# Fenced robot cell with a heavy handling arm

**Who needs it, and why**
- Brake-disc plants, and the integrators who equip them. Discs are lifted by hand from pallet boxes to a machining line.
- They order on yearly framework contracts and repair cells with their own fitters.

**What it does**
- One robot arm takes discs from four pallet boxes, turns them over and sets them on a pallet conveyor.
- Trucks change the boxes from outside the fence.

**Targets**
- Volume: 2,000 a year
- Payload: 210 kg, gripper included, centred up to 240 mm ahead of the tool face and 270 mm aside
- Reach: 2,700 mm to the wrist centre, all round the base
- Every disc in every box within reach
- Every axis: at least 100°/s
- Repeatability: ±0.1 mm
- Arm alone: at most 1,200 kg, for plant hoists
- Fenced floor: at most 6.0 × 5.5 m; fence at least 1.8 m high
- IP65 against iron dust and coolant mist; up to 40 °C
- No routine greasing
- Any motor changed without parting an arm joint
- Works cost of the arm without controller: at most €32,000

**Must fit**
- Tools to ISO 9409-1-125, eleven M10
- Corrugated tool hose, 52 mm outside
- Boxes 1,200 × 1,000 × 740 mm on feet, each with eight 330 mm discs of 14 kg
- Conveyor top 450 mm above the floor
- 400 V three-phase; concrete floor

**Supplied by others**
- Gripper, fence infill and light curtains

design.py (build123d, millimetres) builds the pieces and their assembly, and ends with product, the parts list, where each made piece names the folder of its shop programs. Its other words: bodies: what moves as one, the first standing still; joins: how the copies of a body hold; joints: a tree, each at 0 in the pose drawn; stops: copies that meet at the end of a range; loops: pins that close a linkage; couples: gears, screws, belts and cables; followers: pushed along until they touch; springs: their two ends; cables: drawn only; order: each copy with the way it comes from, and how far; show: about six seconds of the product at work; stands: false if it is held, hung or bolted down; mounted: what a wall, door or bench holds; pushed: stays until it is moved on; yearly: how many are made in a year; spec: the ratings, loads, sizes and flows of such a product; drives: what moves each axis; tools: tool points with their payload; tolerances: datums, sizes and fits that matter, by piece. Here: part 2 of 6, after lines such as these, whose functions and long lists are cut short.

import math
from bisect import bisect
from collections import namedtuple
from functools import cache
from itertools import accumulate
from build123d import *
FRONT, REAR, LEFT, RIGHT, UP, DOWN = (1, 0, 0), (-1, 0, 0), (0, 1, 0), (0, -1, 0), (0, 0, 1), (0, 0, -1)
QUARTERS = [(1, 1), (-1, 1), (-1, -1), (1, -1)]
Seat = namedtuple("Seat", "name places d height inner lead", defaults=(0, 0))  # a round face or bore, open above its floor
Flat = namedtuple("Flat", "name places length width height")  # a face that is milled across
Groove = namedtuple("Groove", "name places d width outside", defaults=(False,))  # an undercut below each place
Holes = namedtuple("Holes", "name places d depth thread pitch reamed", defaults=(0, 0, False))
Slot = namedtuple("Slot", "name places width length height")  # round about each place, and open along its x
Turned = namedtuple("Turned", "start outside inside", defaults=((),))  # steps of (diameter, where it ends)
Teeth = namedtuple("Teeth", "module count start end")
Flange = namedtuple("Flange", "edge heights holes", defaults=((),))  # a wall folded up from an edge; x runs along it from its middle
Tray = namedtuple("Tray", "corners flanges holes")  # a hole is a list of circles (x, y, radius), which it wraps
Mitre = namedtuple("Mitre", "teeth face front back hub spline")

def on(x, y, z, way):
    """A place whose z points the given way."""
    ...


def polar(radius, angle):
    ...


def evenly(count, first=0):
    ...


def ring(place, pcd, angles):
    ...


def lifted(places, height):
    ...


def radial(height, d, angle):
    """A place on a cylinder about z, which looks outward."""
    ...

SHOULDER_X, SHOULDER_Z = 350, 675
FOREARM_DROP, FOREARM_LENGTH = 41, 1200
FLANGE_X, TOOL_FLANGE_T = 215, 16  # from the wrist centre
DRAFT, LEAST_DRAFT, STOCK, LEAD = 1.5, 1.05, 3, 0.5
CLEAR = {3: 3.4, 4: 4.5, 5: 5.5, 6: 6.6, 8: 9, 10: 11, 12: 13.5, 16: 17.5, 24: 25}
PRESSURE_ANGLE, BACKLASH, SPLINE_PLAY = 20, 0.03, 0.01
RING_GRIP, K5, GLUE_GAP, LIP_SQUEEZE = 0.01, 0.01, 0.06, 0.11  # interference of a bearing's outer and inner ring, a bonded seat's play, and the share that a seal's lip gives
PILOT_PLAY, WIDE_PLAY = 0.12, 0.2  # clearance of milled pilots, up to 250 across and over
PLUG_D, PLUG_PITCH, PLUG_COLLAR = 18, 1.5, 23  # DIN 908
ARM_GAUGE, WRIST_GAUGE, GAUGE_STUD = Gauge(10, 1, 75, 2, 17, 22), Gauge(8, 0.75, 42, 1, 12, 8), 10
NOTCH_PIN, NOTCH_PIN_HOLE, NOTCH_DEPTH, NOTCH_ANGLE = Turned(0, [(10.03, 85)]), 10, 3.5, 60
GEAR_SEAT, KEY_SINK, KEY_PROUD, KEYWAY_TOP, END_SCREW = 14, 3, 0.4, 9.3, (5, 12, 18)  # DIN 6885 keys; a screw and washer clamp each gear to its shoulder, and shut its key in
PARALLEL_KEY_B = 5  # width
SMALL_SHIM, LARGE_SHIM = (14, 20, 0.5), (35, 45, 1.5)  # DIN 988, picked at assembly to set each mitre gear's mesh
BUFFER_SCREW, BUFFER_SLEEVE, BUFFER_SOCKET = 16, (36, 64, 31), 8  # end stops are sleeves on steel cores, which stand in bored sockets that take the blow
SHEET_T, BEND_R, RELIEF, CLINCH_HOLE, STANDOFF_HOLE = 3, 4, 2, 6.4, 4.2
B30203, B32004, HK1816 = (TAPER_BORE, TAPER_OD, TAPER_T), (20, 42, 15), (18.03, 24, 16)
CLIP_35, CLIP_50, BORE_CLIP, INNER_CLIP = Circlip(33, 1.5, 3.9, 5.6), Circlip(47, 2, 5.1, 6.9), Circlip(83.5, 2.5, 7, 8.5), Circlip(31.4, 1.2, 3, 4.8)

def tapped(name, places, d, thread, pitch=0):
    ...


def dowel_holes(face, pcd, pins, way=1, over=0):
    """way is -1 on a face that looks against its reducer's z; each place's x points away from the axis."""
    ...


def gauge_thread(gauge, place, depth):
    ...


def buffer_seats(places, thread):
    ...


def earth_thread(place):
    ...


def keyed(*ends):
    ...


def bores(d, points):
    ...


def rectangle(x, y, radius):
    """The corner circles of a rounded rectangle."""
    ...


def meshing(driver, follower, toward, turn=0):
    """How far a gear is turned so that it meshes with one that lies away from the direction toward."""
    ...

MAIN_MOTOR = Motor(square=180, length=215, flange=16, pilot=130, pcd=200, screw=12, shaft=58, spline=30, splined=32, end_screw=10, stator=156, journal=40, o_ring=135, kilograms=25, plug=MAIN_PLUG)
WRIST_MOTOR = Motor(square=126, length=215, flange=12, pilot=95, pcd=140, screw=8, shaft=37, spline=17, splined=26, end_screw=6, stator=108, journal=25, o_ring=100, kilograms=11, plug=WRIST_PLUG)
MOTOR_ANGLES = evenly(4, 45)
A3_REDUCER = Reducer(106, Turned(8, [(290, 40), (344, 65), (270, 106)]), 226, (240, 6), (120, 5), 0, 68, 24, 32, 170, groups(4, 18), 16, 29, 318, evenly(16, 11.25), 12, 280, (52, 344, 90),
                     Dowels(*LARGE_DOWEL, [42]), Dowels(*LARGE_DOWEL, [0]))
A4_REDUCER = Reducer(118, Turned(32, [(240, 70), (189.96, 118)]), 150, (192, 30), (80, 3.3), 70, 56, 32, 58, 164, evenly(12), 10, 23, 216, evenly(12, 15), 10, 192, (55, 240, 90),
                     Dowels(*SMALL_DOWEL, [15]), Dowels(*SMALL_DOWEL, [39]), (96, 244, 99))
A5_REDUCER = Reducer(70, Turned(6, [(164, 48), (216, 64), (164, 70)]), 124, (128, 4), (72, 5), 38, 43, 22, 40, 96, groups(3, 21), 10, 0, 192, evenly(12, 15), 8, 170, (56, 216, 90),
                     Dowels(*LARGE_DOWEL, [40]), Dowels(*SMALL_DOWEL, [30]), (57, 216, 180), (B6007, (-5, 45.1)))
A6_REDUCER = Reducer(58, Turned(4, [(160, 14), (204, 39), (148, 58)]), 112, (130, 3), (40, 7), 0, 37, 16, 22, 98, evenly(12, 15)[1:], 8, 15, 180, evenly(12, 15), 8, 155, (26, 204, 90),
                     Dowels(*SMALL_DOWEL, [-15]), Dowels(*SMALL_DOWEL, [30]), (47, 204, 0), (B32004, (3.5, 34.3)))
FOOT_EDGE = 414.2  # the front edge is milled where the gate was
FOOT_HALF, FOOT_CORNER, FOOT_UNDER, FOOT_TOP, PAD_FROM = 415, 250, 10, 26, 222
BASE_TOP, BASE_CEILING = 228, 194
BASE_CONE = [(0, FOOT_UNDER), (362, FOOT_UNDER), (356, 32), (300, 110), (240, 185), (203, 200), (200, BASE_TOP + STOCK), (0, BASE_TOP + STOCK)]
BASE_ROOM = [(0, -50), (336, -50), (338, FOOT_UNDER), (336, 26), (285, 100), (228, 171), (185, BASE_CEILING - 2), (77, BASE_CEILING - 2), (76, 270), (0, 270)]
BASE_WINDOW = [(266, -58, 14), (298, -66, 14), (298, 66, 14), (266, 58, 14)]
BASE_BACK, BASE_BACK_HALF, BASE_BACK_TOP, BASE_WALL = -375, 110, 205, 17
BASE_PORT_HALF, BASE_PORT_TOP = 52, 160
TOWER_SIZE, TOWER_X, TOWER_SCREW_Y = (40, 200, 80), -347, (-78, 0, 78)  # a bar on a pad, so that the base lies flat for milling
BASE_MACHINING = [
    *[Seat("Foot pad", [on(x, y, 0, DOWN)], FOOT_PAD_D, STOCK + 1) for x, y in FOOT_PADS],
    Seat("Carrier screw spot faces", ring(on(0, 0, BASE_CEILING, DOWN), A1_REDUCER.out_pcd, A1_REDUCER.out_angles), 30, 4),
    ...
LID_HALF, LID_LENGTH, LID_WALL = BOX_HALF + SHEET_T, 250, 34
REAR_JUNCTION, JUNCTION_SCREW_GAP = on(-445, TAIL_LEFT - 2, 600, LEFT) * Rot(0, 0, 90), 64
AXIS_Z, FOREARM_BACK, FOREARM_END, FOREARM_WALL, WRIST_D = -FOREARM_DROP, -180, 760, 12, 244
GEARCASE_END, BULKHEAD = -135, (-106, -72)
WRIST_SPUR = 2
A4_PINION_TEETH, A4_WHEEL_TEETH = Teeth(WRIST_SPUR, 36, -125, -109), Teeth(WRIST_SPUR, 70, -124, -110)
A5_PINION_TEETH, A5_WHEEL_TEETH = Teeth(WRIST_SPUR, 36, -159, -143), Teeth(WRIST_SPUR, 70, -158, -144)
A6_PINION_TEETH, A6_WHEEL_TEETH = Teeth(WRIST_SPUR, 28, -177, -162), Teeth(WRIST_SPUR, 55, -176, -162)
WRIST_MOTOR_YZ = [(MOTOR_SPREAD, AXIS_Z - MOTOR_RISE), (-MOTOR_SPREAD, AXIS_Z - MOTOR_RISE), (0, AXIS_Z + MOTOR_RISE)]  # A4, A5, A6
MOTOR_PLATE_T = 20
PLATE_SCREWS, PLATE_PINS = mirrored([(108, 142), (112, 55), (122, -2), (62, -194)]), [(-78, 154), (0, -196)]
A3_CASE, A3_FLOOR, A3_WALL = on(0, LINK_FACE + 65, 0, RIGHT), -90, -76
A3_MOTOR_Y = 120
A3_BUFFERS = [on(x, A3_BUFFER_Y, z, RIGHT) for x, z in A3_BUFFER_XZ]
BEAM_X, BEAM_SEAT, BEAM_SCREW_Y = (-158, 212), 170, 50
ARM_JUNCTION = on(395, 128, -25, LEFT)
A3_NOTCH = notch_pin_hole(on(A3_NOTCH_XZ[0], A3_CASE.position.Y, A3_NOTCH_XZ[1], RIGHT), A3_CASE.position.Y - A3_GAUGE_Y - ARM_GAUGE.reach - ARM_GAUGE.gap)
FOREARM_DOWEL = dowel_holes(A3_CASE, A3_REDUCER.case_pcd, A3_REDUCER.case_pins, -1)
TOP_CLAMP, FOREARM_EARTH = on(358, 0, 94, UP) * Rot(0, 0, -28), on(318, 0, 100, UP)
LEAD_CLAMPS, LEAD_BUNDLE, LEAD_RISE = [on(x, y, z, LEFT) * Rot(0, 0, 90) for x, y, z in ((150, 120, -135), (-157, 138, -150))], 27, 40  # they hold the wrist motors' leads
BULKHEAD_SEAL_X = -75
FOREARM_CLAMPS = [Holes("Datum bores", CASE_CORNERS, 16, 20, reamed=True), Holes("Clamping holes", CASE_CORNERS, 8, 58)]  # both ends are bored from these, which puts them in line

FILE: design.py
FOREARM_MACHINING = [
    Seat("A3 reducer face", [A3_CASE], 354, 26),
    Seat("A3 reducer pilot", [on(0, A3_FLOOR, 0, RIGHT)], 270 + WIDE_PLAY, 45, lead=1),
    Seat("Input seal seat", [on(0, A3_FLOOR + 8, 0, RIGHT)], 35, 8, lead=LEAD),
    Seat("Input shaft hole", [on(0, A3_WALL + 2, 0, RIGHT)], 28, 8),
    tapped("A3 case threads", ring(A3_CASE, A3_REDUCER.case_pcd, A3_REDUCER.case_angles), 12, 28),
    FOREARM_DOWEL,
    Seat("Notch pin pad", A3_NOTCH.places, 44, STOCK + 1),
    A3_NOTCH,
    Seat("Buffer pads", A3_BUFFERS, BUFFER_SLEEVE[1] + 4, STOCK + 1),
    *buffer_seats(A3_BUFFERS, 31),
    Seat("A3 motor face", [on(0, A3_MOTOR_Y, 0, LEFT)], 250, 10),
    Seat("A3 motor pilot", [on(0, A3_MOTOR_Y - 8, 0, LEFT)], MAIN_MOTOR.pilot + PILOT_PLAY, 8, lead=1),
    tapped("A3 motor threads", ring(on(0, A3_MOTOR_Y, 0, LEFT), MAIN_MOTOR.pcd, MOTOR_ANGLES), 12, 23),
    Seat("Junction box pad", [ARM_JUNCTION], 170, STOCK + 1),
    tapped("Junction box threads", ring(ARM_JUNCTION, JUNCTION_SCREW_GAP, (0, 180)), 6, 13),
    Flat("Beam seats", [on(x, 0, BEAM_SEAT, UP) * Rot(0, 0, 90) for x in BEAM_X], 300, 56, 8),
    tapped("Beam threads", [on(x, side * BEAM_SCREW_Y, BEAM_SEAT, UP) for x in BEAM_X for side in (1, -1)], 10, 23),
    Seat("Clamp and earth spot faces", [TOP_CLAMP, FOREARM_EARTH, *LEAD_CLAMPS], 30, 8),
    tapped("Clamp threads", [TOP_CLAMP, *LEAD_CLAMPS], 10, 17),
    earth_thread(FOREARM_EARTH),
    Flat("Motor plate face", [on(FOREARM_BACK, 0, -19, REAR)], 300, 400, 10),
    Seat("Bulkhead face", [on(BULKHEAD[0], 0, AXIS_Z, REAR)], 152, STOCK + 1),
    Seat("A4 pinion relief", [on(BULKHEAD[0], *WRIST_MOTOR_YZ[0], REAR)], 84, STOCK + 1),
    Seat("Drive tube bearing seat", [on(-84, 0, AXIS_Z, REAR)], 80 - RING_GRIP, 22, lead=LEAD),
    Seat("Drive tube seal seat", [on(BULKHEAD_SEAL_X, 0, AXIS_Z, REAR)], 72, 9, lead=LEAD),
    Groove("Circlip groove", [on(-102.65, 0, AXIS_Z, REAR)], 83.5, 2.65),
    tapped("Motor plate threads", [on(FOREARM_BACK, y, z, REAR) for y, z in PLATE_SCREWS], 8, 17),
    Holes("Dowel holes", [on(FOREARM_BACK, y, z, REAR) for y, z in PLATE_PINS], 8, 14, reamed=True),
    Seat("Wrist face", [on(FOREARM_END, 0, AXIS_Z, FRONT)], 256, 10),
    Seat("Wrist pilot", [on(FOREARM_END - 7, 0, AXIS_Z, FRONT)], 180, 7, lead=1),
    tapped("Wrist threads", ring(on(FOREARM_END, 0, AXIS_Z, FRONT), A4_REDUCER.case_pcd, evenly(12)), 10, 23),
    *FOREARM_CLAMPS,
]
PLATE_OUTSIDE = FOREARM_BACK - MOTOR_PLATE_T
GEAR_PLUG = on(PLATE_OUTSIDE, 77, 40, REAR)
MOTOR_PLATE_MACHINING = [
    Seat("Motor pilots", [on(FOREARM_BACK + 0.5, y, z, REAR) for y, z in WRIST_MOTOR_YZ], WRIST_MOTOR.pilot + 0.04, MOTOR_PLATE_T + 0.5, lead=LEAD),
    Seat("Counterbores", [on(PLATE_OUTSIDE + 9, y, z, REAR) for y, z in PLATE_SCREWS], 15, 9),
    Holes("Fixing holes", [on(PLATE_OUTSIDE + 9, y, z, REAR) for y, z in PLATE_SCREWS], CLEAR[8], 12),
    tapped("Motor threads", [hole for y, z in WRIST_MOTOR_YZ for hole in ring(on(PLATE_OUTSIDE, y, z, REAR), WRIST_MOTOR.pcd, MOTOR_ANGLES)], 8, 15)._replace(depth=17),  # blind, as oil lies behind them
    tapped("Oil plug thread", [GEAR_PLUG], PLUG_D, MOTOR_PLATE_T + 3, PLUG_PITCH),
    Seat("Shaft bearing seat", [on(-188, 0, AXIS_Z, FRONT)], 32 - RING_GRIP, 8, lead=LEAD),
    Seat("Bearing relief", [on(-190, 0, AXIS_Z, FRONT)], 26, 2),
    Holes("Dowel holes", [on(FOREARM_BACK, y, z, FRONT) for y, z in PLATE_PINS], 8, 12, reamed=True),
]

# ---- Drive shafts and gears in the forearm: z is the forearm's X
A3_SHAFT = Turned(-116, [(19, -98), (14.2, -89.5), (22, -72), (24, 46), (44, 94)], [(0, 52), (33, 60), (28.3, 94)])  # z is Y
A3_SHAFT_TEETH, A3_SHAFT_SOCKET = [Teeth(1, 17, -116, -98)], Teeth(1, MAIN_MOTOR.spline, 60, 94)
A4_TUBE = Turned(-129, [(49, -126.15), (47, -124), (49, -109), (44.2, -100), (50 + K5, -84), (55, -68), (56, 764), (50 + K5, 780), (44.2, 789), (49, 812)], [(41, 812)])
A4_TUBE_TEETH = [Teeth(1, 47, -129, -109), Teeth(1, 47, 789, 812)]
A5_TUBE = Turned(-136, [(34, -124), (29.2, -115), (35.06, -105), (38, 807), (29.2, 816), (34, 836)], [(26, 836)])  # cold-drawn tube
A5_TUBE_TEETH = [Teeth(1, 32, -136, -124), Teeth(1, 32, 816, 836)]
STEADY_BUSH = (22, 25.7, 320, 340)  # pressed on the A6 shaft against a shoulder, it runs in the A5 tube's drawn bore and keeps the shaft from whirling at its 2900 rpm
A6_SHAFT = Turned(-188, [(12 + K5, -178), (19, -166), (14.2, -157), (20 + K5, -145), (22, STEADY_BUSH[2]), (22.04, STEADY_BUSH[3]), (23, 796)], [(0, 767), (17.5, 773), (12.3, 796)])
A6_SHAFT_TEETH, A6_SHAFT_SOCKET = [Teeth(1, 17, -178, -166)], Teeth(1, 14, 773, 796)
A4_WHEEL, A4_WHEEL_SPLINE = Turned(-141, [(78, -124), (144, -110), (60, -100)], [(68, -133), (65, -124), (45.3, -100)]), Teeth(1, 47, -124, -100)
A5_WHEEL, A5_WHEEL_SPLINE = Turned(-158, [(144, -144), (50, -131), (40.4, -106)], [(42 - RING_GRIP, -145), (35, -137), (30.3, -115), (35, -106)]), Teeth(1, 32, -137, -115)
A6_WHEEL, A6_WHEEL_SPLINE = Turned(-178, [(24, -176), (114, -162), (26, -157)], [(15.3, -157)]), Teeth(1, 17, -178, -157)
PINION_SPLINE = Teeth(1, WRIST_MOTOR.spline, -189, -162)
A4_PINION = Turned(-189, [(36, -125), (76, -109)], [(15.3, -162), (26, -109)])
A5_PINION = Turned(-189, [(36, -159), (76, -143)], [(15.3, -162), (26, -143)])
A6_PINION = Turned(-189, [(36, -177), (60, -162)], [(15.3, -162)])
WRIST_MESHES = [(A4_WHEEL_TEETH, A4_PINION_TEETH), (A5_WHEEL_TEETH, A5_PINION_TEETH), (A6_WHEEL_TEETH, A6_PINION_TEETH)]
PINION_TURNS = [meshing(*pair, math.degrees(math.atan2(z - AXIS_Z, y))) for pair, (y, z) in zip(WRIST_MESHES, WRIST_MOTOR_YZ)]

# ---- Wrist, about its centre
WRIST_BACK, NECK_BACK, NECK_FLANGE, NECK_FLANGE_D = FOREARM_END - FOREARM_LENGTH, -244, -222, 196
ADAPTER_END = NECK_BACK - A4_REDUCER.case.outside[0][1]
ADAPTER_SEAM = -358
WRIST_ADAPTER = Turned(WRIST_BACK - 5, [(180 - PILOT_PLAY, WRIST_BACK), (WRIST_D, ADAPTER_SEAM - 1), (WRIST_D - 2, ADAPTER_SEAM + 1), (WRIST_D, ADAPTER_END)],
                       [(80.02, -419), (66, -408), (72, -400), (190, ADAPTER_END)])  # the A4 tube's front bearing floats in it
A4_GAUGE = on(0, 0, NECK_BACK, DOWN) * radial(*A4_REDUCER.gauge)
ADAPTER_DOWEL = dowel_holes(Pos(0, 0, ADAPTER_END), A4_REDUCER.case_pcd, A4_REDUCER.case_pins, -1)
WRIST_ADAPTER_HOLES = [
    Seat("Counterbores", ring(Pos(0, 0, WRIST_BACK + 60), A4_REDUCER.case_pcd, evenly(12)), 18, ADAPTER_END - WRIST_BACK - 60),
    Holes("Fixing holes", ring(Pos(0, 0, WRIST_BACK + 60), A4_REDUCER.case_pcd, evenly(12)), CLEAR[10], 62),
    tapped("Reducer threads", ring(Pos(0, 0, ADAPTER_END), A4_REDUCER.case_pcd, A4_REDUCER.case_angles), 10, 25),
    ADAPTER_DOWEL,
    gauge_thread(WRIST_GAUGE, A4_GAUGE, 30),
]
NECK_ROWS = [(-232, -63, 63, -63, 63, 2.1, 0), (-190, -57, 57, -55, 55, 2.3, 0), (-140, -52, 52, -51, 51, 2.6, 0), (-100, -50, 50, -48, 48, 3, 0), (-15, -48, 48, -47, 47, 3, 0)]
HEAD_D, HEAD_LEFT, HEAD_RIGHT, NECK_BORE = 116, 56, -52, 75
FRICTION_SHIM = (74, 114, 0.1)  # between the neck and the A5 reducer's carrier; the neck's face is milled deeper by its thickness
CARTRIDGE = Turned(32, [(47.97, -HEAD_RIGHT), (70, 60), (50 + K5, 92)], [(40 - RING_GRIP, 32 + B30203[2]), (35, 92 - B30203[2]), (40 - RING_GRIP, 92)])  # z runs to the right
CARTRIDGE_PCD, CARTRIDGE_ANGLES = 60, evenly(4)
CARTRIDGE_HOLES = [Holes("Fixing holes", ring(Pos(0, 0, 60), CARTRIDGE_PCD, CARTRIDGE_ANGLES), CLEAR[5], 10)]
A5_BUFFERS = [on(-172, 0, 52, UP), on(-172, 0, -52, DOWN)]
NECK_DOWELS = [dowel_holes(face, unit.out_pcd, unit.out_pins) for face, unit in ((on(NECK_BACK, 0, 0, REAR), A4_REDUCER), (on(0, HEAD_LEFT, 0, LEFT), A5_REDUCER))]
NECK_MACHINING = [
    Seat("Flange face", [on(NECK_BACK, 0, 0, REAR)], 206, 8),
    Seat("Bearing bore", [on(-132, 0, 0, REAR)], 80 - RING_GRIP, -132 - NECK_BACK, lead=1),
    Groove("Screw face", [on(NECK_FLANGE, 0, 0, REAR)], 142, 8, True),
    Holes("Flange holes", ring(on(NECK_BACK, 0, 0, REAR), A4_REDUCER.out_pcd, A4_REDUCER.out_angles), CLEAR[10], 24),
    Seat("Reducer face", [on(0, HEAD_LEFT - FRICTION_SHIM[2], 0, LEFT)], 132, 8),
    Seat("Reducer pilot and mitre gear room", [on(0, HEAD_LEFT - 36, 0, LEFT)], A5_REDUCER.spigot[0] + 0.04, 36, lead=LEAD),
    *NECK_DOWELS,
    tapped("Carrier threads", ring(on(0, HEAD_LEFT, 0, LEFT), A5_REDUCER.out_pcd, A5_REDUCER.out_angles), 10, 19),
    Seat("Cartridge face", [on(0, HEAD_RIGHT, 0, RIGHT)], 126, 8),
    Seat("Cartridge bore", [on(0, -20, 0, RIGHT)], 48, 32, lead=LEAD),
    tapped("Cartridge threads", ring(on(0, HEAD_RIGHT, 0, RIGHT), CARTRIDGE_PCD, CARTRIDGE_ANGLES), 5, 10),
    Seat("Buffer seats", A5_BUFFERS, 20, 5),
    tapped("Buffer threads", A5_BUFFERS, 4, 6.5),
]
CROSS_GEAR_TEETH, FORK_GEAR_TEETH = Teeth(WRIST_SPUR, 55, 97, 111), Teeth(WRIST_SPUR, 45, 97, 111)
FORK_SHAFT_X = CROSS_GEAR_TEETH.count + FORK_GEAR_TEETH.count
FORK_LEFT, FORK_RIGHT, FORK_GAP, FORK_FACE, GEAR_FLOOR = HEAD_LEFT + 48, -116, (-55, 61), 160, -95
LEFT_CHEEK = [(-120, 30, 100, -120, 120, 5, 0), (30, 30, 100, -118, 118, 5, 0), (80, 26, 98, -106, 106, 4, 0), (125, 10, 92, -88, 88, 3, 0), (152, 0, 84, -66, 66, 2.5, 0)]
RIGHT_CHEEK = [(-88, -110, -30, -88, 88, 5, 0), (20, -110, -30, -86, 86, 5, 0), (70, -110, -26, -70, 70, 5, 0), (120, -108, -10, -64, 64, 4, 0), (152, -104, 0, -58, 58, 3, 0)]
BRIDGE = [(0, 56), (21, 56), (62, 105), (102, 145), (102, FORK_FACE + 8), (0, FORK_FACE + 8)]  # radius, X
FORK_SLOT = [(-150, -150), (168, -150), (65, -4), (61, 0), (65, 4), (168, 150), (-150, 150)]
COVER, COVER_T = [(135, 25, 23), (0, 0, 80), (-36, 0, 58), (0, 0, 80), (135, -25, 23)], 12
COVER_SCREWS = [(x, side * z) for x, z in ((-66, 32), (0, 69), (72, 53), (146, 35)) for side in (1, -1)]
A5_CASE, A6_CASE = on(0, FORK_LEFT, 0, LEFT), on(FORK_FACE, 0, 0, FRONT)
A6_FACE = on(FLANGE_X - TOOL_FLANGE_T, 0, 0, REAR)
A6_GAUGE = A6_FACE * radial(*A6_REDUCER.gauge)
FORK_DOWELS = [dowel_holes(A5_CASE, A5_REDUCER.case_pcd, A5_REDUCER.case_pins), dowel_holes(A6_CASE, A6_REDUCER.case_pcd, A6_REDUCER.case_pins, -1)]
FORK_MACHINING = [
    Seat("A5 reducer face", [A5_CASE], 232, 8),
    Seat("A5 reducer bore", [on(0, HEAD_LEFT - 1, 0, LEFT)], 164 + PILOT_PLAY, FORK_LEFT - HEAD_LEFT + 1, lead=1),
    tapped("A5 case threads", ring(A5_CASE, A5_REDUCER.case_pcd, A5_REDUCER.case_angles), 8, 19),
    Flat("Cover face", [on(35, FORK_RIGHT, 0, RIGHT)], 280, 170, 8),
    Seat("Cross gear room", [on(0, GEAR_FLOOR, 0, RIGHT)], 120, GEAR_FLOOR - FORK_RIGHT),
    Seat("Fork gear room", [on(FORK_SHAFT_X, GEAR_FLOOR, 0, RIGHT)], 99, GEAR_FLOOR - FORK_RIGHT),
    Seat("Support bearing seat", [on(0, -74, 0, RIGHT)], 80 - RING_GRIP, 21, lead=LEAD),
    Seat("Seal seat", [on(0, FORK_GAP[0] + 1, 0, RIGHT)], 72, 20, lead=LEAD),
    Seat("Cartridge pocket", [on(FORK_SHAFT_X, HEAD_RIGHT, 0, RIGHT)], 71, HEAD_RIGHT - GEAR_FLOOR),
    Seat("Cartridge bore", [on(FORK_SHAFT_X, -8, 0, RIGHT)], 48, 44, lead=LEAD),
    tapped("Cartridge threads", ring(on(FORK_SHAFT_X, HEAD_RIGHT, 0, RIGHT), CARTRIDGE_PCD, CARTRIDGE_ANGLES), 5, 10),
    tapped("Cover threads", [on(x, FORK_RIGHT, z, RIGHT) for x, z in COVER_SCREWS], 6, 15),
    Seat("A6 reducer face", [A6_CASE], 250, 8),
    Seat("A6 reducer pilot", lifted([A6_CASE], -20), 148 + PILOT_PLAY, 20, lead=1),
    Seat("Mitre gear room", [on(FORK_SHAFT_X + 5, 0, 0, FRONT)], 50, 35),
    tapped("A6 case threads", ring(A6_CASE, A6_REDUCER.case_pcd, A6_REDUCER.case_angles), 8, 17),
    *FORK_DOWELS,
    gauge_thread(WRIST_GAUGE, A6_GAUGE, 31),
]
COVER_MACHINING = [Holes("Screw holes", [on(x, FORK_RIGHT - COVER_T, z, RIGHT) for x, z in COVER_SCREWS], CLEAR[6], COVER_T + 1)]
CAP_Y = HEAD_LEFT + 64
REDUCER_CAP = Turned(0, [(216, 32)], [(164.04, 24), (0, 32)])
REDUCER_CAP_HOLES = [
    Seat("Counterbores", ring(Pos(0, 0, 18), A5_REDUCER.case_pcd, A5_REDUCER.case_angles), 15, 14),
    Holes("Screw holes", ring(Pos(0, 0, 18), A5_REDUCER.case_pcd, A5_REDUCER.case_angles), CLEAR[8], 19),
]
# Shafts and gears in the wrist
A5_WRIST_SHAFT = Turned(-392, [(39, -330), (39.95, -242), (40 + K5, -222.5), (48, -150), (40 + K5, -131), (39, -51), (34.9, -49.7), (29.2, -42), (34, -26), (33, -24.4), (34, -23)],
                        [(30.3, -362), (35, -355), (30 - RING_GRIP, -347.3), (INNER_CLIP.groove, -346), (30 - RING_GRIP, -339), (26, -337), (21, -49), (24 - RING_GRIP, -23)])
A5_WRIST_TEETH, A5_WRIST_SOCKET = [Teeth(1, 32, -42, -23)], Teeth(1, 32, -392, -362)
A6_WRIST_SHAFT = Turned(-426, [(16, -406), (11.2, -397), (17 + K5, -339), (19, -50), (18, -32), (GEAR_SEAT + K5, -16.5)])
A6_WRIST_TEETH, A6_WRIST_KEYED = [Teeth(1, 14, -426, -406)], keyed((A6_WRIST_SHAFT.outside[-1][1], 1))
CROSS_SHAFT = Turned(16.5, [(GEAR_SEAT + K5, 32), (17 + K5, 92), (GEAR_SEAT + K5, 106.5)])
CROSS_SHAFT_ENDS = (CROSS_SHAFT.start, -1), (CROSS_SHAFT.outside[-1][1], 1)
CROSS_SHAFT_KEYED = keyed(*CROSS_SHAFT_ENDS)
CROSS_GEAR, FORK_GEAR = (Turned(92, [(23, 97), (d, 111)], [(GEAR_SEAT, 107), (22, 111)]) for d in (114, 94))  # each hub's face is ground to set its taper bearings
MITRE_MODULE, LARGE_MITRE, SMALL_MITRE = 2.5, Mitre(26, 12, 26, 51 - LARGE_SHIM[2], 46, 32), Mitre(16, 8, 16, 32 - SMALL_SHIM[2], 23, 0)
SEAL_TRACKS = {"Cross shaft": (44, 56), "Cartridge": (62, 76)}  # hardened
A5_TURN, CROSS_TURN = 180 / LARGE_MITRE.teeth, 180 / SMALL_MITRE.teeth
FORK_TURN = meshing(CROSS_GEAR_TEETH, FORK_GEAR_TEETH, 0, CROSS_TURN)

# ---- Tool flange to ISO 9409-1-125-11-M10
TOOL_PCD, TOOL_RECESS = 125, 80
TOOL_FLANGE = Turned(0, [(160, TOOL_FLANGE_T)], [(40.03, 8), (TOOL_RECESS, TOOL_FLANGE_T)])
FLANGE_DOWEL = dowel_holes(on(0, 0, 0, DOWN), A6_REDUCER.out_pcd, A6_REDUCER.out_pins)
TOOL_FLANGE_HOLES = [
    Seat("Counterbores", ring(Pos(0, 0, 7), A6_REDUCER.out_pcd, A6_REDUCER.out_angles), 14.5, 9),
    Holes("Fixing holes", ring(Pos(0, 0, 7), A6_REDUCER.out_pcd, A6_REDUCER.out_angles), CLEAR[8], 8),
    tapped("Tool threads", ring(Pos(0, 0, TOOL_FLANGE_T), TOOL_PCD, evenly(12, 90)[1:]), 10, 19),
    Holes("Pin hole", ring(Pos(0, 0, TOOL_FLANGE_T), TOOL_PCD, [90]), 10, 19, reamed=True),
    FLANGE_DOWEL,
]

# ---- Hose box on the forearm, about A3
HOSE_D, HOSE_BOX_Y, HOSE_BOX_HEIGHT = 52, 150, 104
BEAM_SECTION, BEAM_SPAN = (40, 25), (-70, 350)
HOSE_BOX_Z = BEAM_SEAT + BEAM_SECTION[1]
HOSE_BOX_FRONT, HOSE_BOX_HALF, HOSE_RISE, HOSE_INLET_Y = 366, 226, 50, 300
HOSE_BOX_CORNERS = [(HOSE_BOX_FRONT, -HOSE_BOX_HALF), (HOSE_BOX_FRONT, HOSE_BOX_HALF), (-210, HOSE_BOX_HALF), (-336, 100), (-336, -100), (-210, -HOSE_BOX_HALF)]
FLOOR_SCREW_Y, LID_SCREW_X, LID_SCREW_Z = (110, 330), (-140, 78, 296), 22
BEAM_HOLES = [
    Seat("Counterbores", [Pos(0, side * BEAM_SCREW_Y, 14) for side in (1, -1)], 18, BEAM_SECTION[1] - 14),
    Holes("Fixing holes", [Pos(0, side * BEAM_SCREW_Y, 14) for side in (1, -1)], CLEAR[10], 15),
    tapped("Floor threads", [Pos(0, y, BEAM_SECTION[1]) for y in FLOOR_SCREW_Y], 6, 16),
]
# The retractor: a spring in a tube pulls the hose back. The tube and its rear stop are open to the left, where the hose's loop follows the slider
TUBE_D, TUBE_WALL, TUBE_X, TUBE_SEAT, TUBE_OPENING = 90, 3, (-129, 346), 7, HOSE_D + 4
BLOCK_SIZE, BLOCK_SCREW_Y = (100, 94, 20), 36
BLOCK_X = (TUBE_X[0] + TUBE_SEAT - BLOCK_SIZE[2] / 2, TUBE_X[1] - TUBE_SEAT + BLOCK_SIZE[2] / 2)
TRUMPET_D, TRUMPET_GRIP = 60, 0.08
TRUMPET = [*(((TRUMPET_D + TRUMPET_GRIP) / 2, z) for z in (0, 23)), (34, 32), (42, 38), (40, 40), (31, 33), (27, 23), (27, 0)]  # radius, length: it leads the hose out of the box
TUBE_SOCKET = Seat("Tube seat", [Pos(0, 0, BLOCK_SIZE[2] - TUBE_SEAT)], TUBE_D + 0.2, TUBE_SEAT, lead=LEAD)
BLOCK_THREADS = tapped("Floor threads", [on(side * BLOCK_SCREW_Y, -BLOCK_SIZE[1] / 2, BLOCK_SIZE[2] / 2, RIGHT) for side in (1, -1)], 6, 12)
BLOCK_MACHINING = [TUBE_SOCKET, Seat("Trumpet seat", [Pos(0, 0, -0.5)], TRUMPET_D, BLOCK_SIZE[2] - TUBE_SEAT + 0.5, lead=LEAD), BLOCK_THREADS]
REAR_STOP_MACHINING = [TUBE_SOCKET, Slot("Hose way", [Pos(0, 0, -0.5)], TUBE_OPENING, BLOCK_SIZE[0] / 2, BLOCK_SIZE[2] + 1), BLOCK_THREADS]
RIB_D, RIB_SLIT = HOSE_D - 3, 5  # slider and sleeve are slit, and spring over the hose until their ribs sit in its corrugation; tube and holder then keep them shut
SLIDER = Turned(0, [(TUBE_D - 2 * TUBE_WALL - 1, 10), (66, 90)], [(HOSE_D, 42), (RIB_D, 45), (HOSE_D, 90)])
SPRING_WIRE, SPRING_D, SPRING_COILS, SPRING_FREE = 4.5, 76, 14, 520  # it pulls with 45 to 360 N, and the slider meets its stop before the coils close; the hose and the tube guide it
SPRING_FITTED, HOSE_TRAVEL = TUBE_X[1] - TUBE_X[0] - SLIDER.outside[0][1], TUBE_X[1] - TUBE_X[0] - SLIDER.outside[1][1]
FLOOR_HALF = HOSE_BOX_HALF - SHEET_T
FLOOR_CORNERS = [(362, -FLOOR_HALF), (362, FLOOR_HALF), (-198, FLOOR_HALF), (-332, 89), (-332, -89), (-198, -FLOOR_HALF)]
SIDE_MIDDLE, FLOOR_MIDDLE = ((corners[1][0] + corners[2][0]) / 2 for corners in (HOSE_BOX_CORNERS, FLOOR_CORNERS))
HOSE_FLOOR = Tray(
    FLOOR_CORNERS,
    [Flange(edge, (LID_WALL, LID_WALL), bores(CLINCH_HOLE, [(way * (x - FLOOR_MIDDLE), LID_SCREW_Z) for x in LID_SCREW_X])) for edge, way in ((1, -1), (5, 1))],
    bores(CLEAR[6], [(x, y - HOSE_BOX_Y) for x in BEAM_X for y in FLOOR_SCREW_Y] + [(x, side * BLOCK_SCREW_Y - HOSE_BOX_Y) for x in BLOCK_X for side in (1, -1)]))
HOSE_NOTCHES = [[(HOSE_BOX_Y - y, z, TRUMPET_D / 2 + 2) for z in (HOSE_BOX_HEIGHT - HOSE_RISE, HOSE_BOX_HEIGHT + 20)] for y in (0, HOSE_INLET_Y)]
HOSE_COVER = Tray(  # drawn upside down
    HOSE_BOX_CORNERS,
    [Flange(edge, (HOSE_BOX_HEIGHT,) * 2, holes) for edge, holes in ((2, ()), (4, ()), (3, ()), (0, HOSE_NOTCHES))]
    + [Flange(edge, (HOSE_BOX_HEIGHT,) * 2, bores(CLEAR[5], [(way * (x - SIDE_MIDDLE), HOSE_BOX_HEIGHT - LID_SCREW_Z) for x in LID_SCREW_X])) for edge, way in ((1, -1), (5, 1))], [])
JUNCTION_SIZE, JUNCTION_WALL, GLAND_D, GLAND_LENGTH, HARNESS_D = (160, 90, 60), 4, 17, 14, 44
JUNCTION_GLANDS = [on(-JUNCTION_SIZE[0] / 2, y, z, REAR) for y in (-33, -11, 11, 33) for z in (40, 18)]
HARNESS_GLAND, HOSE_GLAND = on(20, -JUNCTION_SIZE[1] / 2, 30, RIGHT), on(-72, 10, 87, LEFT)
HARNESS_Y, HARNESS_BEND, HOSE_TURN_X = -11, 140, -140
MAIN_LEAD, POWER_LEAD, SIGNAL_LEAD, EARTH_LEAD, AIR_TUBE = 15, 10, 7, 6, 8  # 4 G 4 and 4 G 1 mm2, each with a brake pair; four screened pairs; 10 mm2
GLAND_LEADS = [MAIN_LEAD] + [POWER_LEAD] * 7
ENTRIES = [(-HARNESS_Y, 88, HARNESS_D), (-24, 94, MAIN_LEAD), (-32, 74, MAIN_LEAD), (-42, 122, SIGNAL_LEAD), (-42, 106, SIGNAL_LEAD), (-18, 132, SIGNAL_LEAD), (42, 126, EARTH_LEAD)]  # where the leads leave the connector box
SERVICE_BOX_SIZE = (96, 80, 110)
SERVICE_GLAND = on(-SERVICE_BOX_SIZE[0] / 2, 0, 30, REAR)

# ---- Hose holder: two slit rings, on the tool flange and on the hose's sleeve
HOLDER_T, HOLDER_RISE, HOLDER_RINGS, SLIT = 15, 250, ((160, 196), (70, 100)), 3
HOLDER_LUGS = [(-HOLDER_RINGS[0][1] / 2 - 12, -1), (HOLDER_RISE + HOLDER_RINGS[1][1] / 2 + 12, 1)]
HOLDER_LUG_HALF, HOLDER_ARM_HALF = 18, 24
HOLDER_HOLES = [
    Holes("Screw holes", [on(HOLDER_LUG_HALF, y, HOLDER_T / 2, FRONT) for y, _ in HOLDER_LUGS], CLEAR[8], HOLDER_LUG_HALF - 1),
    tapped("Clamp threads", [on(-HOLDER_LUG_HALF, y, HOLDER_T / 2, REAR) for y, _ in HOLDER_LUGS], 8, HOLDER_LUG_HALF + 2),
]
SLEEVE = Turned(-40, [(78, -12), (90, 0), (HOLDER_RINGS[1][0], 65)], [(HOSE_D, 6), (RIB_D, 9), (HOSE_D, 65)])
SLIDER_SLIT, SLEEVE_SLIT = (Slot("Slit", [Plane((RIB_D / 2 - 1, 0, shape.start - RIB_SLIT), x_dir=UP, z_dir=FRONT).location], RIB_SLIT, shape.outside[-1][1] - shape.start + 2 * RIB_SLIT,
                                 (max(shape.outside)[0] - RIB_D) / 2 + 2) for shape in (SLIDER, SLEEVE))

# ---- The cell round the arm, in the product's own x and y
PROFILE, PROFILE_CORE, SLOT_LIP, SLOT_HALF = 45, 10, 6, 5
CORE_SCREW, CONNECTOR_SHANK = 12, 30
PROFILE_SIDE = [(22.5, -20.5), (22.5, -5), (16.5, -5), (16.5, -10), (13.5, -10), (10, -5), (10, 5), (13.5, 10), (16.5, 10), (16.5, 5), (22.5, 5), (22.5, 20.5)]
PROFILE_OUTLINE = [point for k in range(4) for x, y in PROFILE_SIDE for point in [((x, y), (-y, x), (-x, -y), (y, -x))[k]]]
PROFILE_ROOMS = [[(u * 16.5 + a * 4, v * 16.5 + b * 4) for a, b in QUARTERS] for u, v in QUARTERS]
FENCE_LEFT, FENCE_NEAR, FENCE_RIGHT, FENCE_BACK = -2980, -3130, 2260, 1620
POST_FOOT, FENCE_TOP, GATE_TOP, LOW_RAIL, MIDDLE_RAIL = 40, 2020, 2510, 110, 1150
FOOT = Turned(0, [(80, 10), (PROFILE - 1, POST_FOOT)], [(20, POST_FOOT - SLOT_LIP), (CORE_SCREW + 0.5, POST_FOOT)])
RAIL_LEVELS = (LOW_RAIL, MIDDLE_RAIL, FENCE_TOP - PROFILE / 2, GATE_TOP - PROFILE / 2)
FENCE_POST_HOLES, GATE_POST_HOLES = ([Holes("Key holes", [on(*(PROFILE / 2 * v for v in way[:2]), z - POST_FOOT, way) for z in levels for way in (FRONT, LEFT)], 8, PROFILE)]
                                     for levels in (RAIL_LEVELS[:3], RAIL_LEVELS))  # a key reaches each rail's screw through the post
LEFT_POSTS = [(FENCE_LEFT, y) for y in (FENCE_NEAR, -1680, -70, 1540)]
NEAR_POSTS = [(x, FENCE_NEAR) for x in (FENCE_LEFT, -1985, -410, 1165, FENCE_RIGHT)]
RIGHT_POSTS = [(FENCE_RIGHT, y) for y in (FENCE_NEAR, -1595, -60, 935)]
BACK_POSTS = [(x, FENCE_BACK) for x in (-2935, -1485, -1400, -650, 640)]
GATES = [LEFT_POSTS[1:], NEAR_POSTS[1:4]]  # the bins go in under their middle rails
# Mesh infill, light curtains over the bays and a gripper are needed before the cell runs, and are left off
FIELDS = [LEFT_POSTS[:2], NEAR_POSTS[:2], NEAR_POSTS[3:], RIGHT_POSTS, BACK_POSTS[:2], BACK_POSTS[2:]]
BAY_PLATE, BAY_T, BAY_ANCHOR = (1670, 1170), 5, 18
BAYS = [Pos(-2350, -95) * Rot(0, 0, 90), Pos(-430, -2500)]  # x runs away from the locator
BAY_SIDES = (-1, 1)  # on which side of each bay the arm stands
BIN_SIZE, BIN_FOOT, BIN_FLOOR, BIN_WALL, BIN_PITCH, BIN_INSET = (1200, 1000, 740), (200, 170, 180), 235, 24, 1490, 20
DISC = Turned(0, [(330, 30), (170, 60)], [(150, 50), (68, 60)])
DISC_PCD, DISC_PATTERN = 112, [(x, y) for y in (-285, 285) for x in (-395, 0, 395)] + [(x, 0) for x in (-197.5, 197.5)]
SEPARATOR = (1110, 910, 4)
LOCATOR_LENGTH, LOCATOR_HEIGHT, LOCATOR_DEPTH, GUSSET_T, GUSSET_Y = 780, 320, 100, 10, (-200, 0, 200)
LOCATOR = Tray([(u * LOCATOR_LENGTH / 2, (v + 1) * LOCATOR_HEIGHT / 2) for u, v in QUARTERS], [Flange(edge, (LOCATOR_DEPTH,) * 2) for edge in (1, 3, 0)], [])
GUSSET = [(SHEET_T, 0), (LOCATOR_DEPTH, 0), (LOCATOR_DEPTH, 40), (50, LOCATOR_HEIGHT - 20), (SHEET_T, LOCATOR_HEIGHT - 20)]
TRACK_TOP, TRACK_T, TRACK_WIDTH, TRACK_GAUGE, CHAIN_SLOT = 450, 50, 270, 425, 24  # the stands end on the cell's floor
SPUR_X, SPUR_END, SPUR_EXIT, TURN_PLATE, LINE_X, LINE_Y = 1522, -740, -2752, 525, 3288, (-5700, 2300)
STANDS = [Pos(SPUR_X, y) for y in (-800, -2020)] + [Pos(1960, SPUR_EXIT) * Rot(0, 0, 90)] + [Pos(LINE_X, y) for y in range(-5500, 2300, 1900)]
STAND_SPAN, STAND_TUBE = 500, 80

ENCLOSURE_SIZE, ENCLOSURE_AT, CABINET_FOOT = (990, 960, 1970), (1770, -3655), 45
SWITCH_CABINET_SIZE, SWITCH_CABINET_AT = (1540, 700, 1960), (1460, 1330)
CONTROLLER_SIZE, CONTROLLER_AT, CONTROLLER_FOOT = (510, 700, 1070), (1965, 595), 80


# ======== Shapes that several pieces share

def section(x, y0, y1, z0, z1, n, mid, slope, side):
    """The outline across X at x: y0 to y1 wide at height mid, z0 to z1 high. n: 2 an ellipse, 3 full, 6 nearly square; (above, below) if they differ. Both halves lean in from mid by slope, the draft."""
    y, half, edges = (y0 + y1) / 2, (y1 - y0) / 2, []
    for high, power in zip((z1 - mid, z0 - mid), n if isinstance(n, tuple) else (n, n)):
        if abs(high) < 1e-6:
            edges.append(Edge.make_line((x, y1, mid), (x, y0, mid)))
            continue
        lean = min(slope * abs(high), 0.6 * half)
        turns = [k * math.pi / 400 for k in range(401)]
        rise = [abs(math.sin(t)) ** (2 / power) if 0 < k < 400 else 0 for k, t in enumerate(turns)]
        fine = [Vector(x, y + (half - lean * r) * math.copysign(abs(math.cos(t)) ** (2 / power), math.cos(t)), mid + high * r) for t, r in zip(turns, rise)]
        run = [0, *accumulate((b - a).length for a, b in zip(fine, fine[1:]))]
        spots = [(bisect(run, s := run[-1] * k / 12) - 1, s) for k in range(1, 12)]
        points = [fine[0], *(fine[i] + (fine[i + 1] - fine[i]) * ((s - run[i]) / (run[i + 1] - run[i])) for i, s in spots), fine[-1]]
        ways = [Vector(0, -lean, way * high).normalized() * (run[-1] / 12) for way in (1, -1)]
        edges.append(Edge.make_spline(points, ways, parameters=list(range(13)), scale=False))
    return Wire([edges[side < 0], Edge.make_line((x, y0, mid), (x, y1, mid))] if side else edges)


def rounded(s, depth, how):
    """Rows that close the end s over depth: a "dome", a barrel about "y" or "z" (which narrows at its tip, for draft), or "flat" with an edge of that radius."""
    x, y0, y1, z0, z1, n, mid = s
    y, out = (y0 + y1) / 2, []
    for f in (0.12, 0.2, 0.3, 0.4, 0.5, 0.6, 0.7, 0.8, 0.87, 0.93, 0.97, 0.99, 1):
        fy, fz = {"dome": (f, f), "y": (1, f), "z": (f, 1 - (1 - f) ** 4 * 1.3), "flat": (1, 1)}[how]
        edge = abs(depth) * (1 - f) * (how == "flat")
        out.append((x + depth * (1 - math.sqrt(1 - f * f)), y + (y0 - y) * fy + edge, y + (y1 - y) * fy - edge, mid + (z0 - mid) * fz + edge, mid + (z1 - mid) * fz - edge, n, mid))
    return out


def even(rows):
    """Rows at even steps, on curves that pass through the given ones and never overshoot them: a loft through uneven sections bulges."""
    flat = [(*r[:5], *(r[5] if isinstance(r[5], tuple) else (r[5], r[5])), r[6]) for r in rows]
    steps = [math.hypot(b[0] - a[0], max(abs(v - u) for u, v in zip(a[1:5], b[1:5]))) for a, b in zip(flat, flat[1:])]
    rates = [[(v - u) / h for u, v in zip(a, b)] for a, b, h in zip(flat, flat[1:], steps)]
    slopes = [rates[0], *([2 * p * q / (p + q) if p * q > 0 else 0 for p, q in zip(a, b)] for a, b in zip(rates, rates[1:])), rates[-1]]
    out, count = [], min(max(round(sum(steps) / 15), 20), 40)
    for i in range(count):
        s, k = i * sum(steps) / (count - 1), 0
        while k < len(steps) - 1 and s > steps[k]:
            s, k = s - steps[k], k + 1
        t, h = s / steps[k], steps[k]
        r = [(1 + 2 * t) * (1 - t) ** 2 * a + t * (1 - t) ** 2 * h * p + t * t * (3 - 2 * t) * b + t * t * (t - 1) * h * q for a, b, p, q in zip(flat[k], flat[k + 1], slopes[k], slopes[k + 1])]
        out.append((*r[:5], (r[5], r[6]), r[7]))
    return out


def laid(rows, wall, start, end, past):
    rows = [(*r[:5], r[5] if len(r) > 5 else 2.5, r[6] if len(r) > 6 else (r[3] + r[4]) / 2) for r in rows]
    if wall:
        slope = lambda k, i: (rows[min(k + 1, len(rows) - 1)][i] - rows[max(k - 1, 0)][i]) / (rows[min(k + 1, len(rows) - 1)][0] - rows[max(k - 1, 0)][0])
        rows = [(r[0], *(r[i] + wall * math.hypot(1, slope(k, i)) * (1 if i % 2 else -1) for i in range(1, 5)), *r[5:]) for k, r in enumerate(rows)]
    for way, how in ((1, start), (-1, end)):
        first, rest = (rows[0], rows[1:]) if way > 0 else (rows[-1], rows[-2::-1])
        first = (first[0] + way * (wall if how else -past * bool(wall)), *first[1:])
        rows = ((rounded(first, way * max(how[0] - wall, 1), how[1]) if how else [first]) + rest)[::way]
    return even(rows)


def body(rows, wall=0.0, start=None, end=None, side=0, past=1.0, draft=1.5, at=Plane.XY):
    """A smooth solid along X through rows (x, y0, y1, z0, z1, n, mid); n and mid may be left off; mid = z0 (a flat bottom) is for solid bodies with square or dome ends only.
    start, end: (depth, "dome", "y", "z" or "flat") closes that end inside the first or last x, round or with an edge radius, and the next row lies further in than depth; None cuts it square and leaves it open.
    With wall: the room inside, which runs past an open end. side: 1 or -1 gives only what lies above or below mid; a room then reaches 1 past it, so that a half shell is the one less the other. at: where X, Y and Z lie."""
    rows = [(*r[:6], r[6] - side * bool(wall)) for r in laid(rows, wall, start, end, past)]
    near = [(rows[max(k - 1, 0)], rows[min(k + 1, len(rows) - 1)]) for k in range(len(rows))]
    steep = [min(math.hypot(1, max(abs(b[1] - a[1]), abs(b[2] - a[2])) / (b[0] - a[0])), 4) for a, b in near]
    return Solid.make_loft([at * section(*r, math.tan(math.radians(draft)) * s, side) for r, s in zip(rows, steep)])


def hull(circles):
    """The face that a band wraps round circles (x, y, radius), taken anticlockwise; at an inside corner it passes straight by."""
    if len(circles) == 1:
        return Pos(*circles[0][:2]) * Face(Wire.make_circle(circles[0][2]))
    lines = []
    for (x0, y0, r0), (x1, y1, r1) in zip(circles, circles[1:] + circles[:1]):
        out = math.degrees(math.atan2(y1 - y0, x1 - x0) - math.acos((r0 - r1) / math.dist((x0, y0), (x1, y1))))
        lines.append((Vector(x0, y0) + Vector(*polar(r0, out)), Vector(x1, y1) + Vector(*polar(r1, out)), out))
    edges = []
    corners = []
    for (x, y, r), before, after in zip(circles, lines[-1:] + lines[:-1], lines):
        turn = (after[2] - before[2]) % 360
        if turn > 255 and len(circles) > 2:
            point = Vector(x, y) + Vector(*polar(r / math.cos(math.radians(180 - turn / 2)), before[2] + turn / 2 - 180))
            corners.append((point, None, point))
        else:
            corners.append((before[1], Vector(x, y) + Vector(*polar(r, before[2] + turn / 2)), after[0]))
    for corner, following in zip(corners, corners[1:] + corners[:1]):
        if corner[1] is not None:
            edges.append(Edge.make_three_point_arc(*corner))
        edges.append(Edge.make_line(corner[2], following[0]))
    return Face(Wire(edges))


def drafted(circles, plane, above, below=0):
    """An outline that is drawn out to both sides of a mould's parting, with draft."""
    def shrunk(height):
        inset = abs(height) * math.tan(math.radians(DRAFT))
        return plane * Pos(0, 0, height) * hull([(x, y, r - inset) for x, y, r in circles]).outer_wire()

    return Solid.make_loft([shrunk(height) for height in ([-below] if below else []) + [0] + ([above] if above else [])], ruled=True)


def spun(points, place=Location(), curve=()):
    """A profile of (radius, height) turned about z; curve continues it as a spline."""
    corners = [(r, 0, z) for r, z in points]
    edges = [Edge.make_line(a, b) for a, b in zip(corners, corners[1:])]
    if curve:
        edges.append(Edge.make_spline([Vector(r, 0, z) for r, z in curve]))
    else:
        edges.append(Edge.make_line(corners[-1], corners[0]))
    return place * Solid.revolve(Face(Wire(edges)), 360, Axis.Z)


def envelope(steps, sense):
    """The steps without their grooves: sense is 1 for an outside, -1 for a bore."""
    sizes = [sense * d for d, _ in steps]
    return [(sense * min(max(sizes[:k + 1]), max(sizes[k:])), end) for k, (_, end) in enumerate(steps)]


def contour(start, steps, sense):
    """The (radius, z) corners of a row of turned steps, with a lead-in at each open edge."""
    plain, points = envelope(steps, sense), []
    for k, (d, end) in enumerate(steps):
        begin = steps[k - 1][1] if k else start
        for z, other, way in ((begin, k - 1, 1), (end, k + 1, -1)):
            drop = sense * (d - plain[other][0]) / 2 if 0 <= other < len(steps) else d
            corner = [(d / 2 - sense * LEAD, z), (d / 2, z + way * LEAD)] if d and d == plain[k][0] and drop > 1.5 * LEAD else [(d / 2, z)]
            points += corner[::way]
    return points


def turned(shape):
    outside = contour(shape.start, shape.outside, 1)
    inside = contour(shape.start, shape.inside or [(0, shape.outside[-1][1])], -1)
    points = outside + inside[::-1]
    solid_ends = [k for k, (r, _) in enumerate(points) if r == 0]
    for k in solid_ends[::-1]:
        if points[k - 1][0] == 0 and points[(k + 1) % len(points)][0] == 0:
            del points[k]
    return spun(points)


def flank(module, count, play, tip, root, steps=2):
    """Radii and half-angles of an involute tooth, from root to tip; tip and root count in modules from the pitch circle."""
    pitch = module * count / 2
    base = pitch * math.cos(math.radians(PRESSURE_ANGLE))
    rolled = lambda r: math.tan(math.acos(base / r)) - math.acos(base / r)
    low, high = pitch - root * module, pitch + tip * module
    foot = max(base, low)
    radii = ([low] if low < base - 0.05 else []) + [foot + (high - foot) * k / steps for k in range(steps + 1)]
    return [(r, math.degrees((math.pi * module / 2 - play) / (2 * pitch) + rolled(pitch) - rolled(max(r, base)))) for r in radii]


def toothed(module, count, play, tip):
    """The face of a gear or splined shaft, with a tooth on the x axis."""
    side, edges = flank(module, count, play, tip, 1.25), []
    for middle in evenly(count):
        rising, falling = ([polar(r, middle + way * half) for r, half in side] for way in (-1, 1))
        for points in (rising, falling):
            edges += [Edge.make_line(*points[:2])] * (len(points) > 3) + [Edge.make_three_point_arc(*points[-3:])]
        edges += [Edge.make_line(rising[-1], falling[-1]), Edge.make_line(falling[0], polar(side[0][0], middle + 360 / count - side[0][1]))]
    return Face(Wire(edges))


def socket_outline(teeth):
    """The corners of a splined bore."""
    side = flank(teeth.module, teeth.count, -SPLINE_PLAY, 1.15, 0.9, steps=4)
    return [polar(r, middle + way * half) for middle in evenly(teeth.count) for way in (-1, 1) for r, half in side[::-way]]


def tooth_play(teeth):
    return BACKLASH if teeth.module > 1 else SPLINE_PLAY


def cut_teeth(teeth):
    outside = Face(Wire.make_circle(teeth.module * (teeth.count / 2 + 1.5)), [toothed(teeth.module, teeth.count, tooth_play(teeth), 1.1).outer_wire()])
    extrude(Pos(0, 0, teeth.start) * outside, teeth.end - teeth.start, dir=UP, mode=Mode.SUBTRACT)


def cut_socket(teeth):
    extrude(Pos(0, 0, teeth.start) * Face(Wire.make_polygon(socket_outline(teeth))), teeth.end - teeth.start, dir=UP, mode=Mode.SUBTRACT)


def cut_keyway(start, end):
    add(block((0, KEYWAY_TOP), (-PARALLEL_KEY_B / 2, PARALLEL_KEY_B / 2), (start, end)), mode=Mode.SUBTRACT)


def cut_notch(place):
    add(spun([(0, -NOTCH_DEPTH), (NOTCH_DEPTH * math.tan(math.radians(NOTCH_ANGLE / 2)), 0), (0, 0)], place), mode=Mode.SUBTRACT)


def cutter(feature):
    """What one machined feature takes away, about its own place."""
    if isinstance(feature, Flat):
        return Solid.make_box(feature.length, feature.width, feature.height, Plane((-feature.length / 2, -feature.width / 2, 0)))
    if isinstance(feature, Slot):
        return Solid.extrude(hull([(x, 0, feature.width / 2) for x in (0, feature.length)]), (0, 0, feature.height))
    r = feature.d / 2
    if isinstance(feature, Groove):
        inner, outer = (r, r + 40) if feature.outside else (0, r)
        return spun([(inner, 0), (outer, 0), (outer, -feature.width), (inner, -feature.width)])
    if isinstance(feature, Seat):
        mouth = [(r, feature.height - feature.lead)] * bool(feature.lead) + [(r + feature.lead, feature.height)]
        return spun([(feature.inner / 2, 0), (r, 0), *mouth, (feature.inner / 2, feature.height)])
    core = r - feature.pitch / 2
    thread = [(r, -feature.thread), (core, -feature.thread)] * bool(feature.thread)
    return spun([(0, 0), (r, 0), *thread, (core, -feature.depth), (0, -feature.depth - core * math.tan(math.radians(31 if feature.reamed else 20)))])


def machine(features):
    for feature in features:
        with Locations(feature.places):
            add(cutter(feature), mode=Mode.SUBTRACT, clean=False)


def lathe_piece(shape, teeth=(), socket=None, features=()):
    with BuildPart() as piece:
        add(turned(shape))
        for row in teeth:
            cut_teeth(row)
        if socket:
            cut_socket(socket)
        machine(features)
    return piece.part


def keyed_gear(shape, teeth):
    with BuildPart() as gear:
        add(turned(shape))
        cut_teeth(teeth)
        cut_keyway(shape.start, shape.inside[0][1])
    return gear.part


def casting(skin, cores, features):
    with BuildPart() as piece:
        add(skin, clean=False)
        for core in cores:
            add(core, mode=Mode.SUBTRACT, clean=False)
        machine(features)
    return piece.part


def rod(d, start, end, place=Location()):
    return place * Solid.make_cylinder(d / 2, end - start, Plane((0, 0, start)))


def core_print(d, start, end, place):
    return spun([(0, start), (d / 2, start), (d / 2, end), (0, end + d / 10)], place)


def roof(place, pull, half):
    """What lies outside a machined face's stock, which has draft from the parting to each side."""
    fall = 400 * math.tan(math.radians(LEAST_DRAFT))
    ridge = STOCK / 2 + fall * half / 400
    section = Wire.make_polygon([(-400, -400, ridge - fall), (0, -400, ridge), (400, -400, ridge - fall), (400, -400, 60), (-400, -400, 60)])
    return Plane(place.position, x_dir=pull, z_dir=Plane(place).z_dir) * Solid.extrude(Face(section), (0, 800, 0))


def tube(inside, outside, start, end):
    return spun([(inside / 2, start), (outside / 2, start), (outside / 2, end), (inside / 2, end)])


def plate(face, thickness, features=(), under=0):
    with BuildPart() as piece:
        extrude(Pos(0, 0, under) * face, thickness, dir=UP)
        machine(features)
    return piece.part


def pierced(face, holes):
    return face.cut(*map(hull, holes)).face() if holes else face


def tray_corners(tray):
    """The corners of a tray's flat bottom, where its bends begin."""
    ways = [(Vector(b) - Vector(a)).normalized() for a, b in zip(tray.corners, tray.corners[1:] + tray.corners[:1])]
    insets = [(BEND_R + SHEET_T) * any(flange.edge == k for flange in tray.flanges) for k in range(len(ways))]
    return [Vector(corner) + (ways[k] * insets[k - 1] - ways[k - 1] * insets[k]) / ways[k - 1].cross(ways[k]).Z for k, corner in enumerate(tray.corners)]


def tray_wall(tray, flange):
    """A wall's outer plane, the ends of its bend along that plane's x, and its face above the bend."""
    count, inner = len(tray.corners), tray_corners(tray)
    a, b = (Vector(tray.corners[(flange.edge + k) % count]) for k in (0, 1))
    plane = Plane((a + b) / 2, x_dir=b - a, z_dir=(b - a).cross(Vector(UP)))
    ends = [plane.to_local_coords(inner[(flange.edge + k) % count]).X for k in (0, 1)]
    half, foot = (b - a).length / 2, BEND_R + SHEET_T
    sides = []
    for k, way in enumerate((-1, 1)):
        corner = any(other.edge == (flange.edge + way) % count for other in tray.flanges)
        ear = ((half - way * ends[k]) * (BEND_R - 0.5) / foot + RELIEF) * corner
        end = ends[k] = ends[k] - way * RELIEF * corner
        top = sum(flange.heights) / 2 + (flange.heights[1] - flange.heights[0]) * (end + way * ear) / 2 / half
        sides.append([(end, foot), *[(end, foot + SHEET_T), (end + way * ear, foot + SHEET_T)] * (ear > 0.01), (end + way * ear, top)])
    return plane, ends, pierced(Face(Wire.make_polygon(sides[1] + sides[0][::-1])), flange.holes)


def folded(tray):
    with BuildPart() as piece:
        extrude(pierced(Face(Wire.make_polygon(tray_corners(tray))), tray.holes), SHEET_T, dir=UP)
        for flange in tray.flanges:
            plane, ends, wall = tray_wall(tray, flange)
            extrude(plane * wall, SHEET_T, dir=-plane.z_dir)
            strip = Face(Wire.make_polygon([(x, BEND_R + SHEET_T, z) for x, z in ((ends[0], 0), (ends[1], 0), (ends[1], -SHEET_T), (ends[0], -SHEET_T))]))
            add(plane * Solid.revolve(strip, 90, Axis((0, BEND_R + SHEET_T, -BEND_R - SHEET_T), FRONT)))
    return piece.part


def block(x, y, z):
    return Solid.make_box(x[1] - x[0], y[1] - y[0], z[1] - z[0], Plane((x[0], y[0], z[0])))


# ======== Castings: each is a skin with its machining stock, less its cores, less what is machined
SHOULDER_AXIS = on(SHOULDER_X, 0, SHOULDER_Z, LEFT)


@cache
def base_skin():
    corners = [(FOOT_HALF - 14, FOOT_CORNER - 6), (FOOT_CORNER - 6, FOOT_HALF - 14)]
    parting = Plane.XY.offset(FOOT_UNDER)
    with BuildPart() as skin:
        add(drafted([(u * x, v * y, 14) for u, v in QUARTERS for x, y in corners[::u * v]], parting, FOOT_TOP + 2 - FOOT_UNDER))
        pad = [(PAD_FROM + 13, PAD_FROM + 13, 13), (FOOT_HALF - 14, PAD_FROM + 13, 13), *[(x, y, 13) for x, y in corners], (PAD_FROM + 13, FOOT_HALF - 14, 13)]
        with PolarLocations(0, 4):
            add(drafted(pad, parting, 0, FOOT_UNDER + STOCK))
        add(spun(BASE_CONE))
        add(drafted(rectangle((BASE_BACK, -150), (-BASE_BACK_HALF, BASE_BACK_HALF), 20), parting, BASE_BACK_TOP - FOOT_UNDER))
        pad_x, pad_y = (size / 2 + 1 for size in TOWER_SIZE[:2])
        add(drafted(rectangle((TOWER_X - pad_x, TOWER_X + pad_x), (-pad_y, pad_y), 12), Plane.XY.offset(BASE_BACK_TOP - 5), BASE_TOP + STOCK - BASE_BACK_TOP + 5))
    return skin.part


@cache
def base_cores():
    half = BASE_BACK_HALF - BASE_WALL
    with BuildPart() as core:
        add(spun(BASE_ROOM))
        add(drafted(rectangle((BASE_BACK + BASE_WALL, -150), (-half, half), 14), Plane.XY.offset(FOOT_UNDER), BASE_BACK_TOP - BASE_WALL - FOOT_UNDER, 50))
        add(drafted(rectangle((BASE_BACK - 24, BASE_BACK + 50), (-BASE_PORT_HALF, BASE_PORT_HALF), 12), Plane.XY.offset(FOOT_TOP + 1), BASE_PORT_TOP - FOOT_TOP))
        with PolarLocations(0, 4, 45):
            add(drafted(BASE_WINDOW, Plane.XY.offset(50), 140))
    return [core.part]


def make_base():
    return casting(base_skin(), [*base_cores(), block((FOOT_EDGE, FOOT_HALF + 1), (-FOOT_HALF, FOOT_HALF), (0, 40))], BASE_MACHINING)
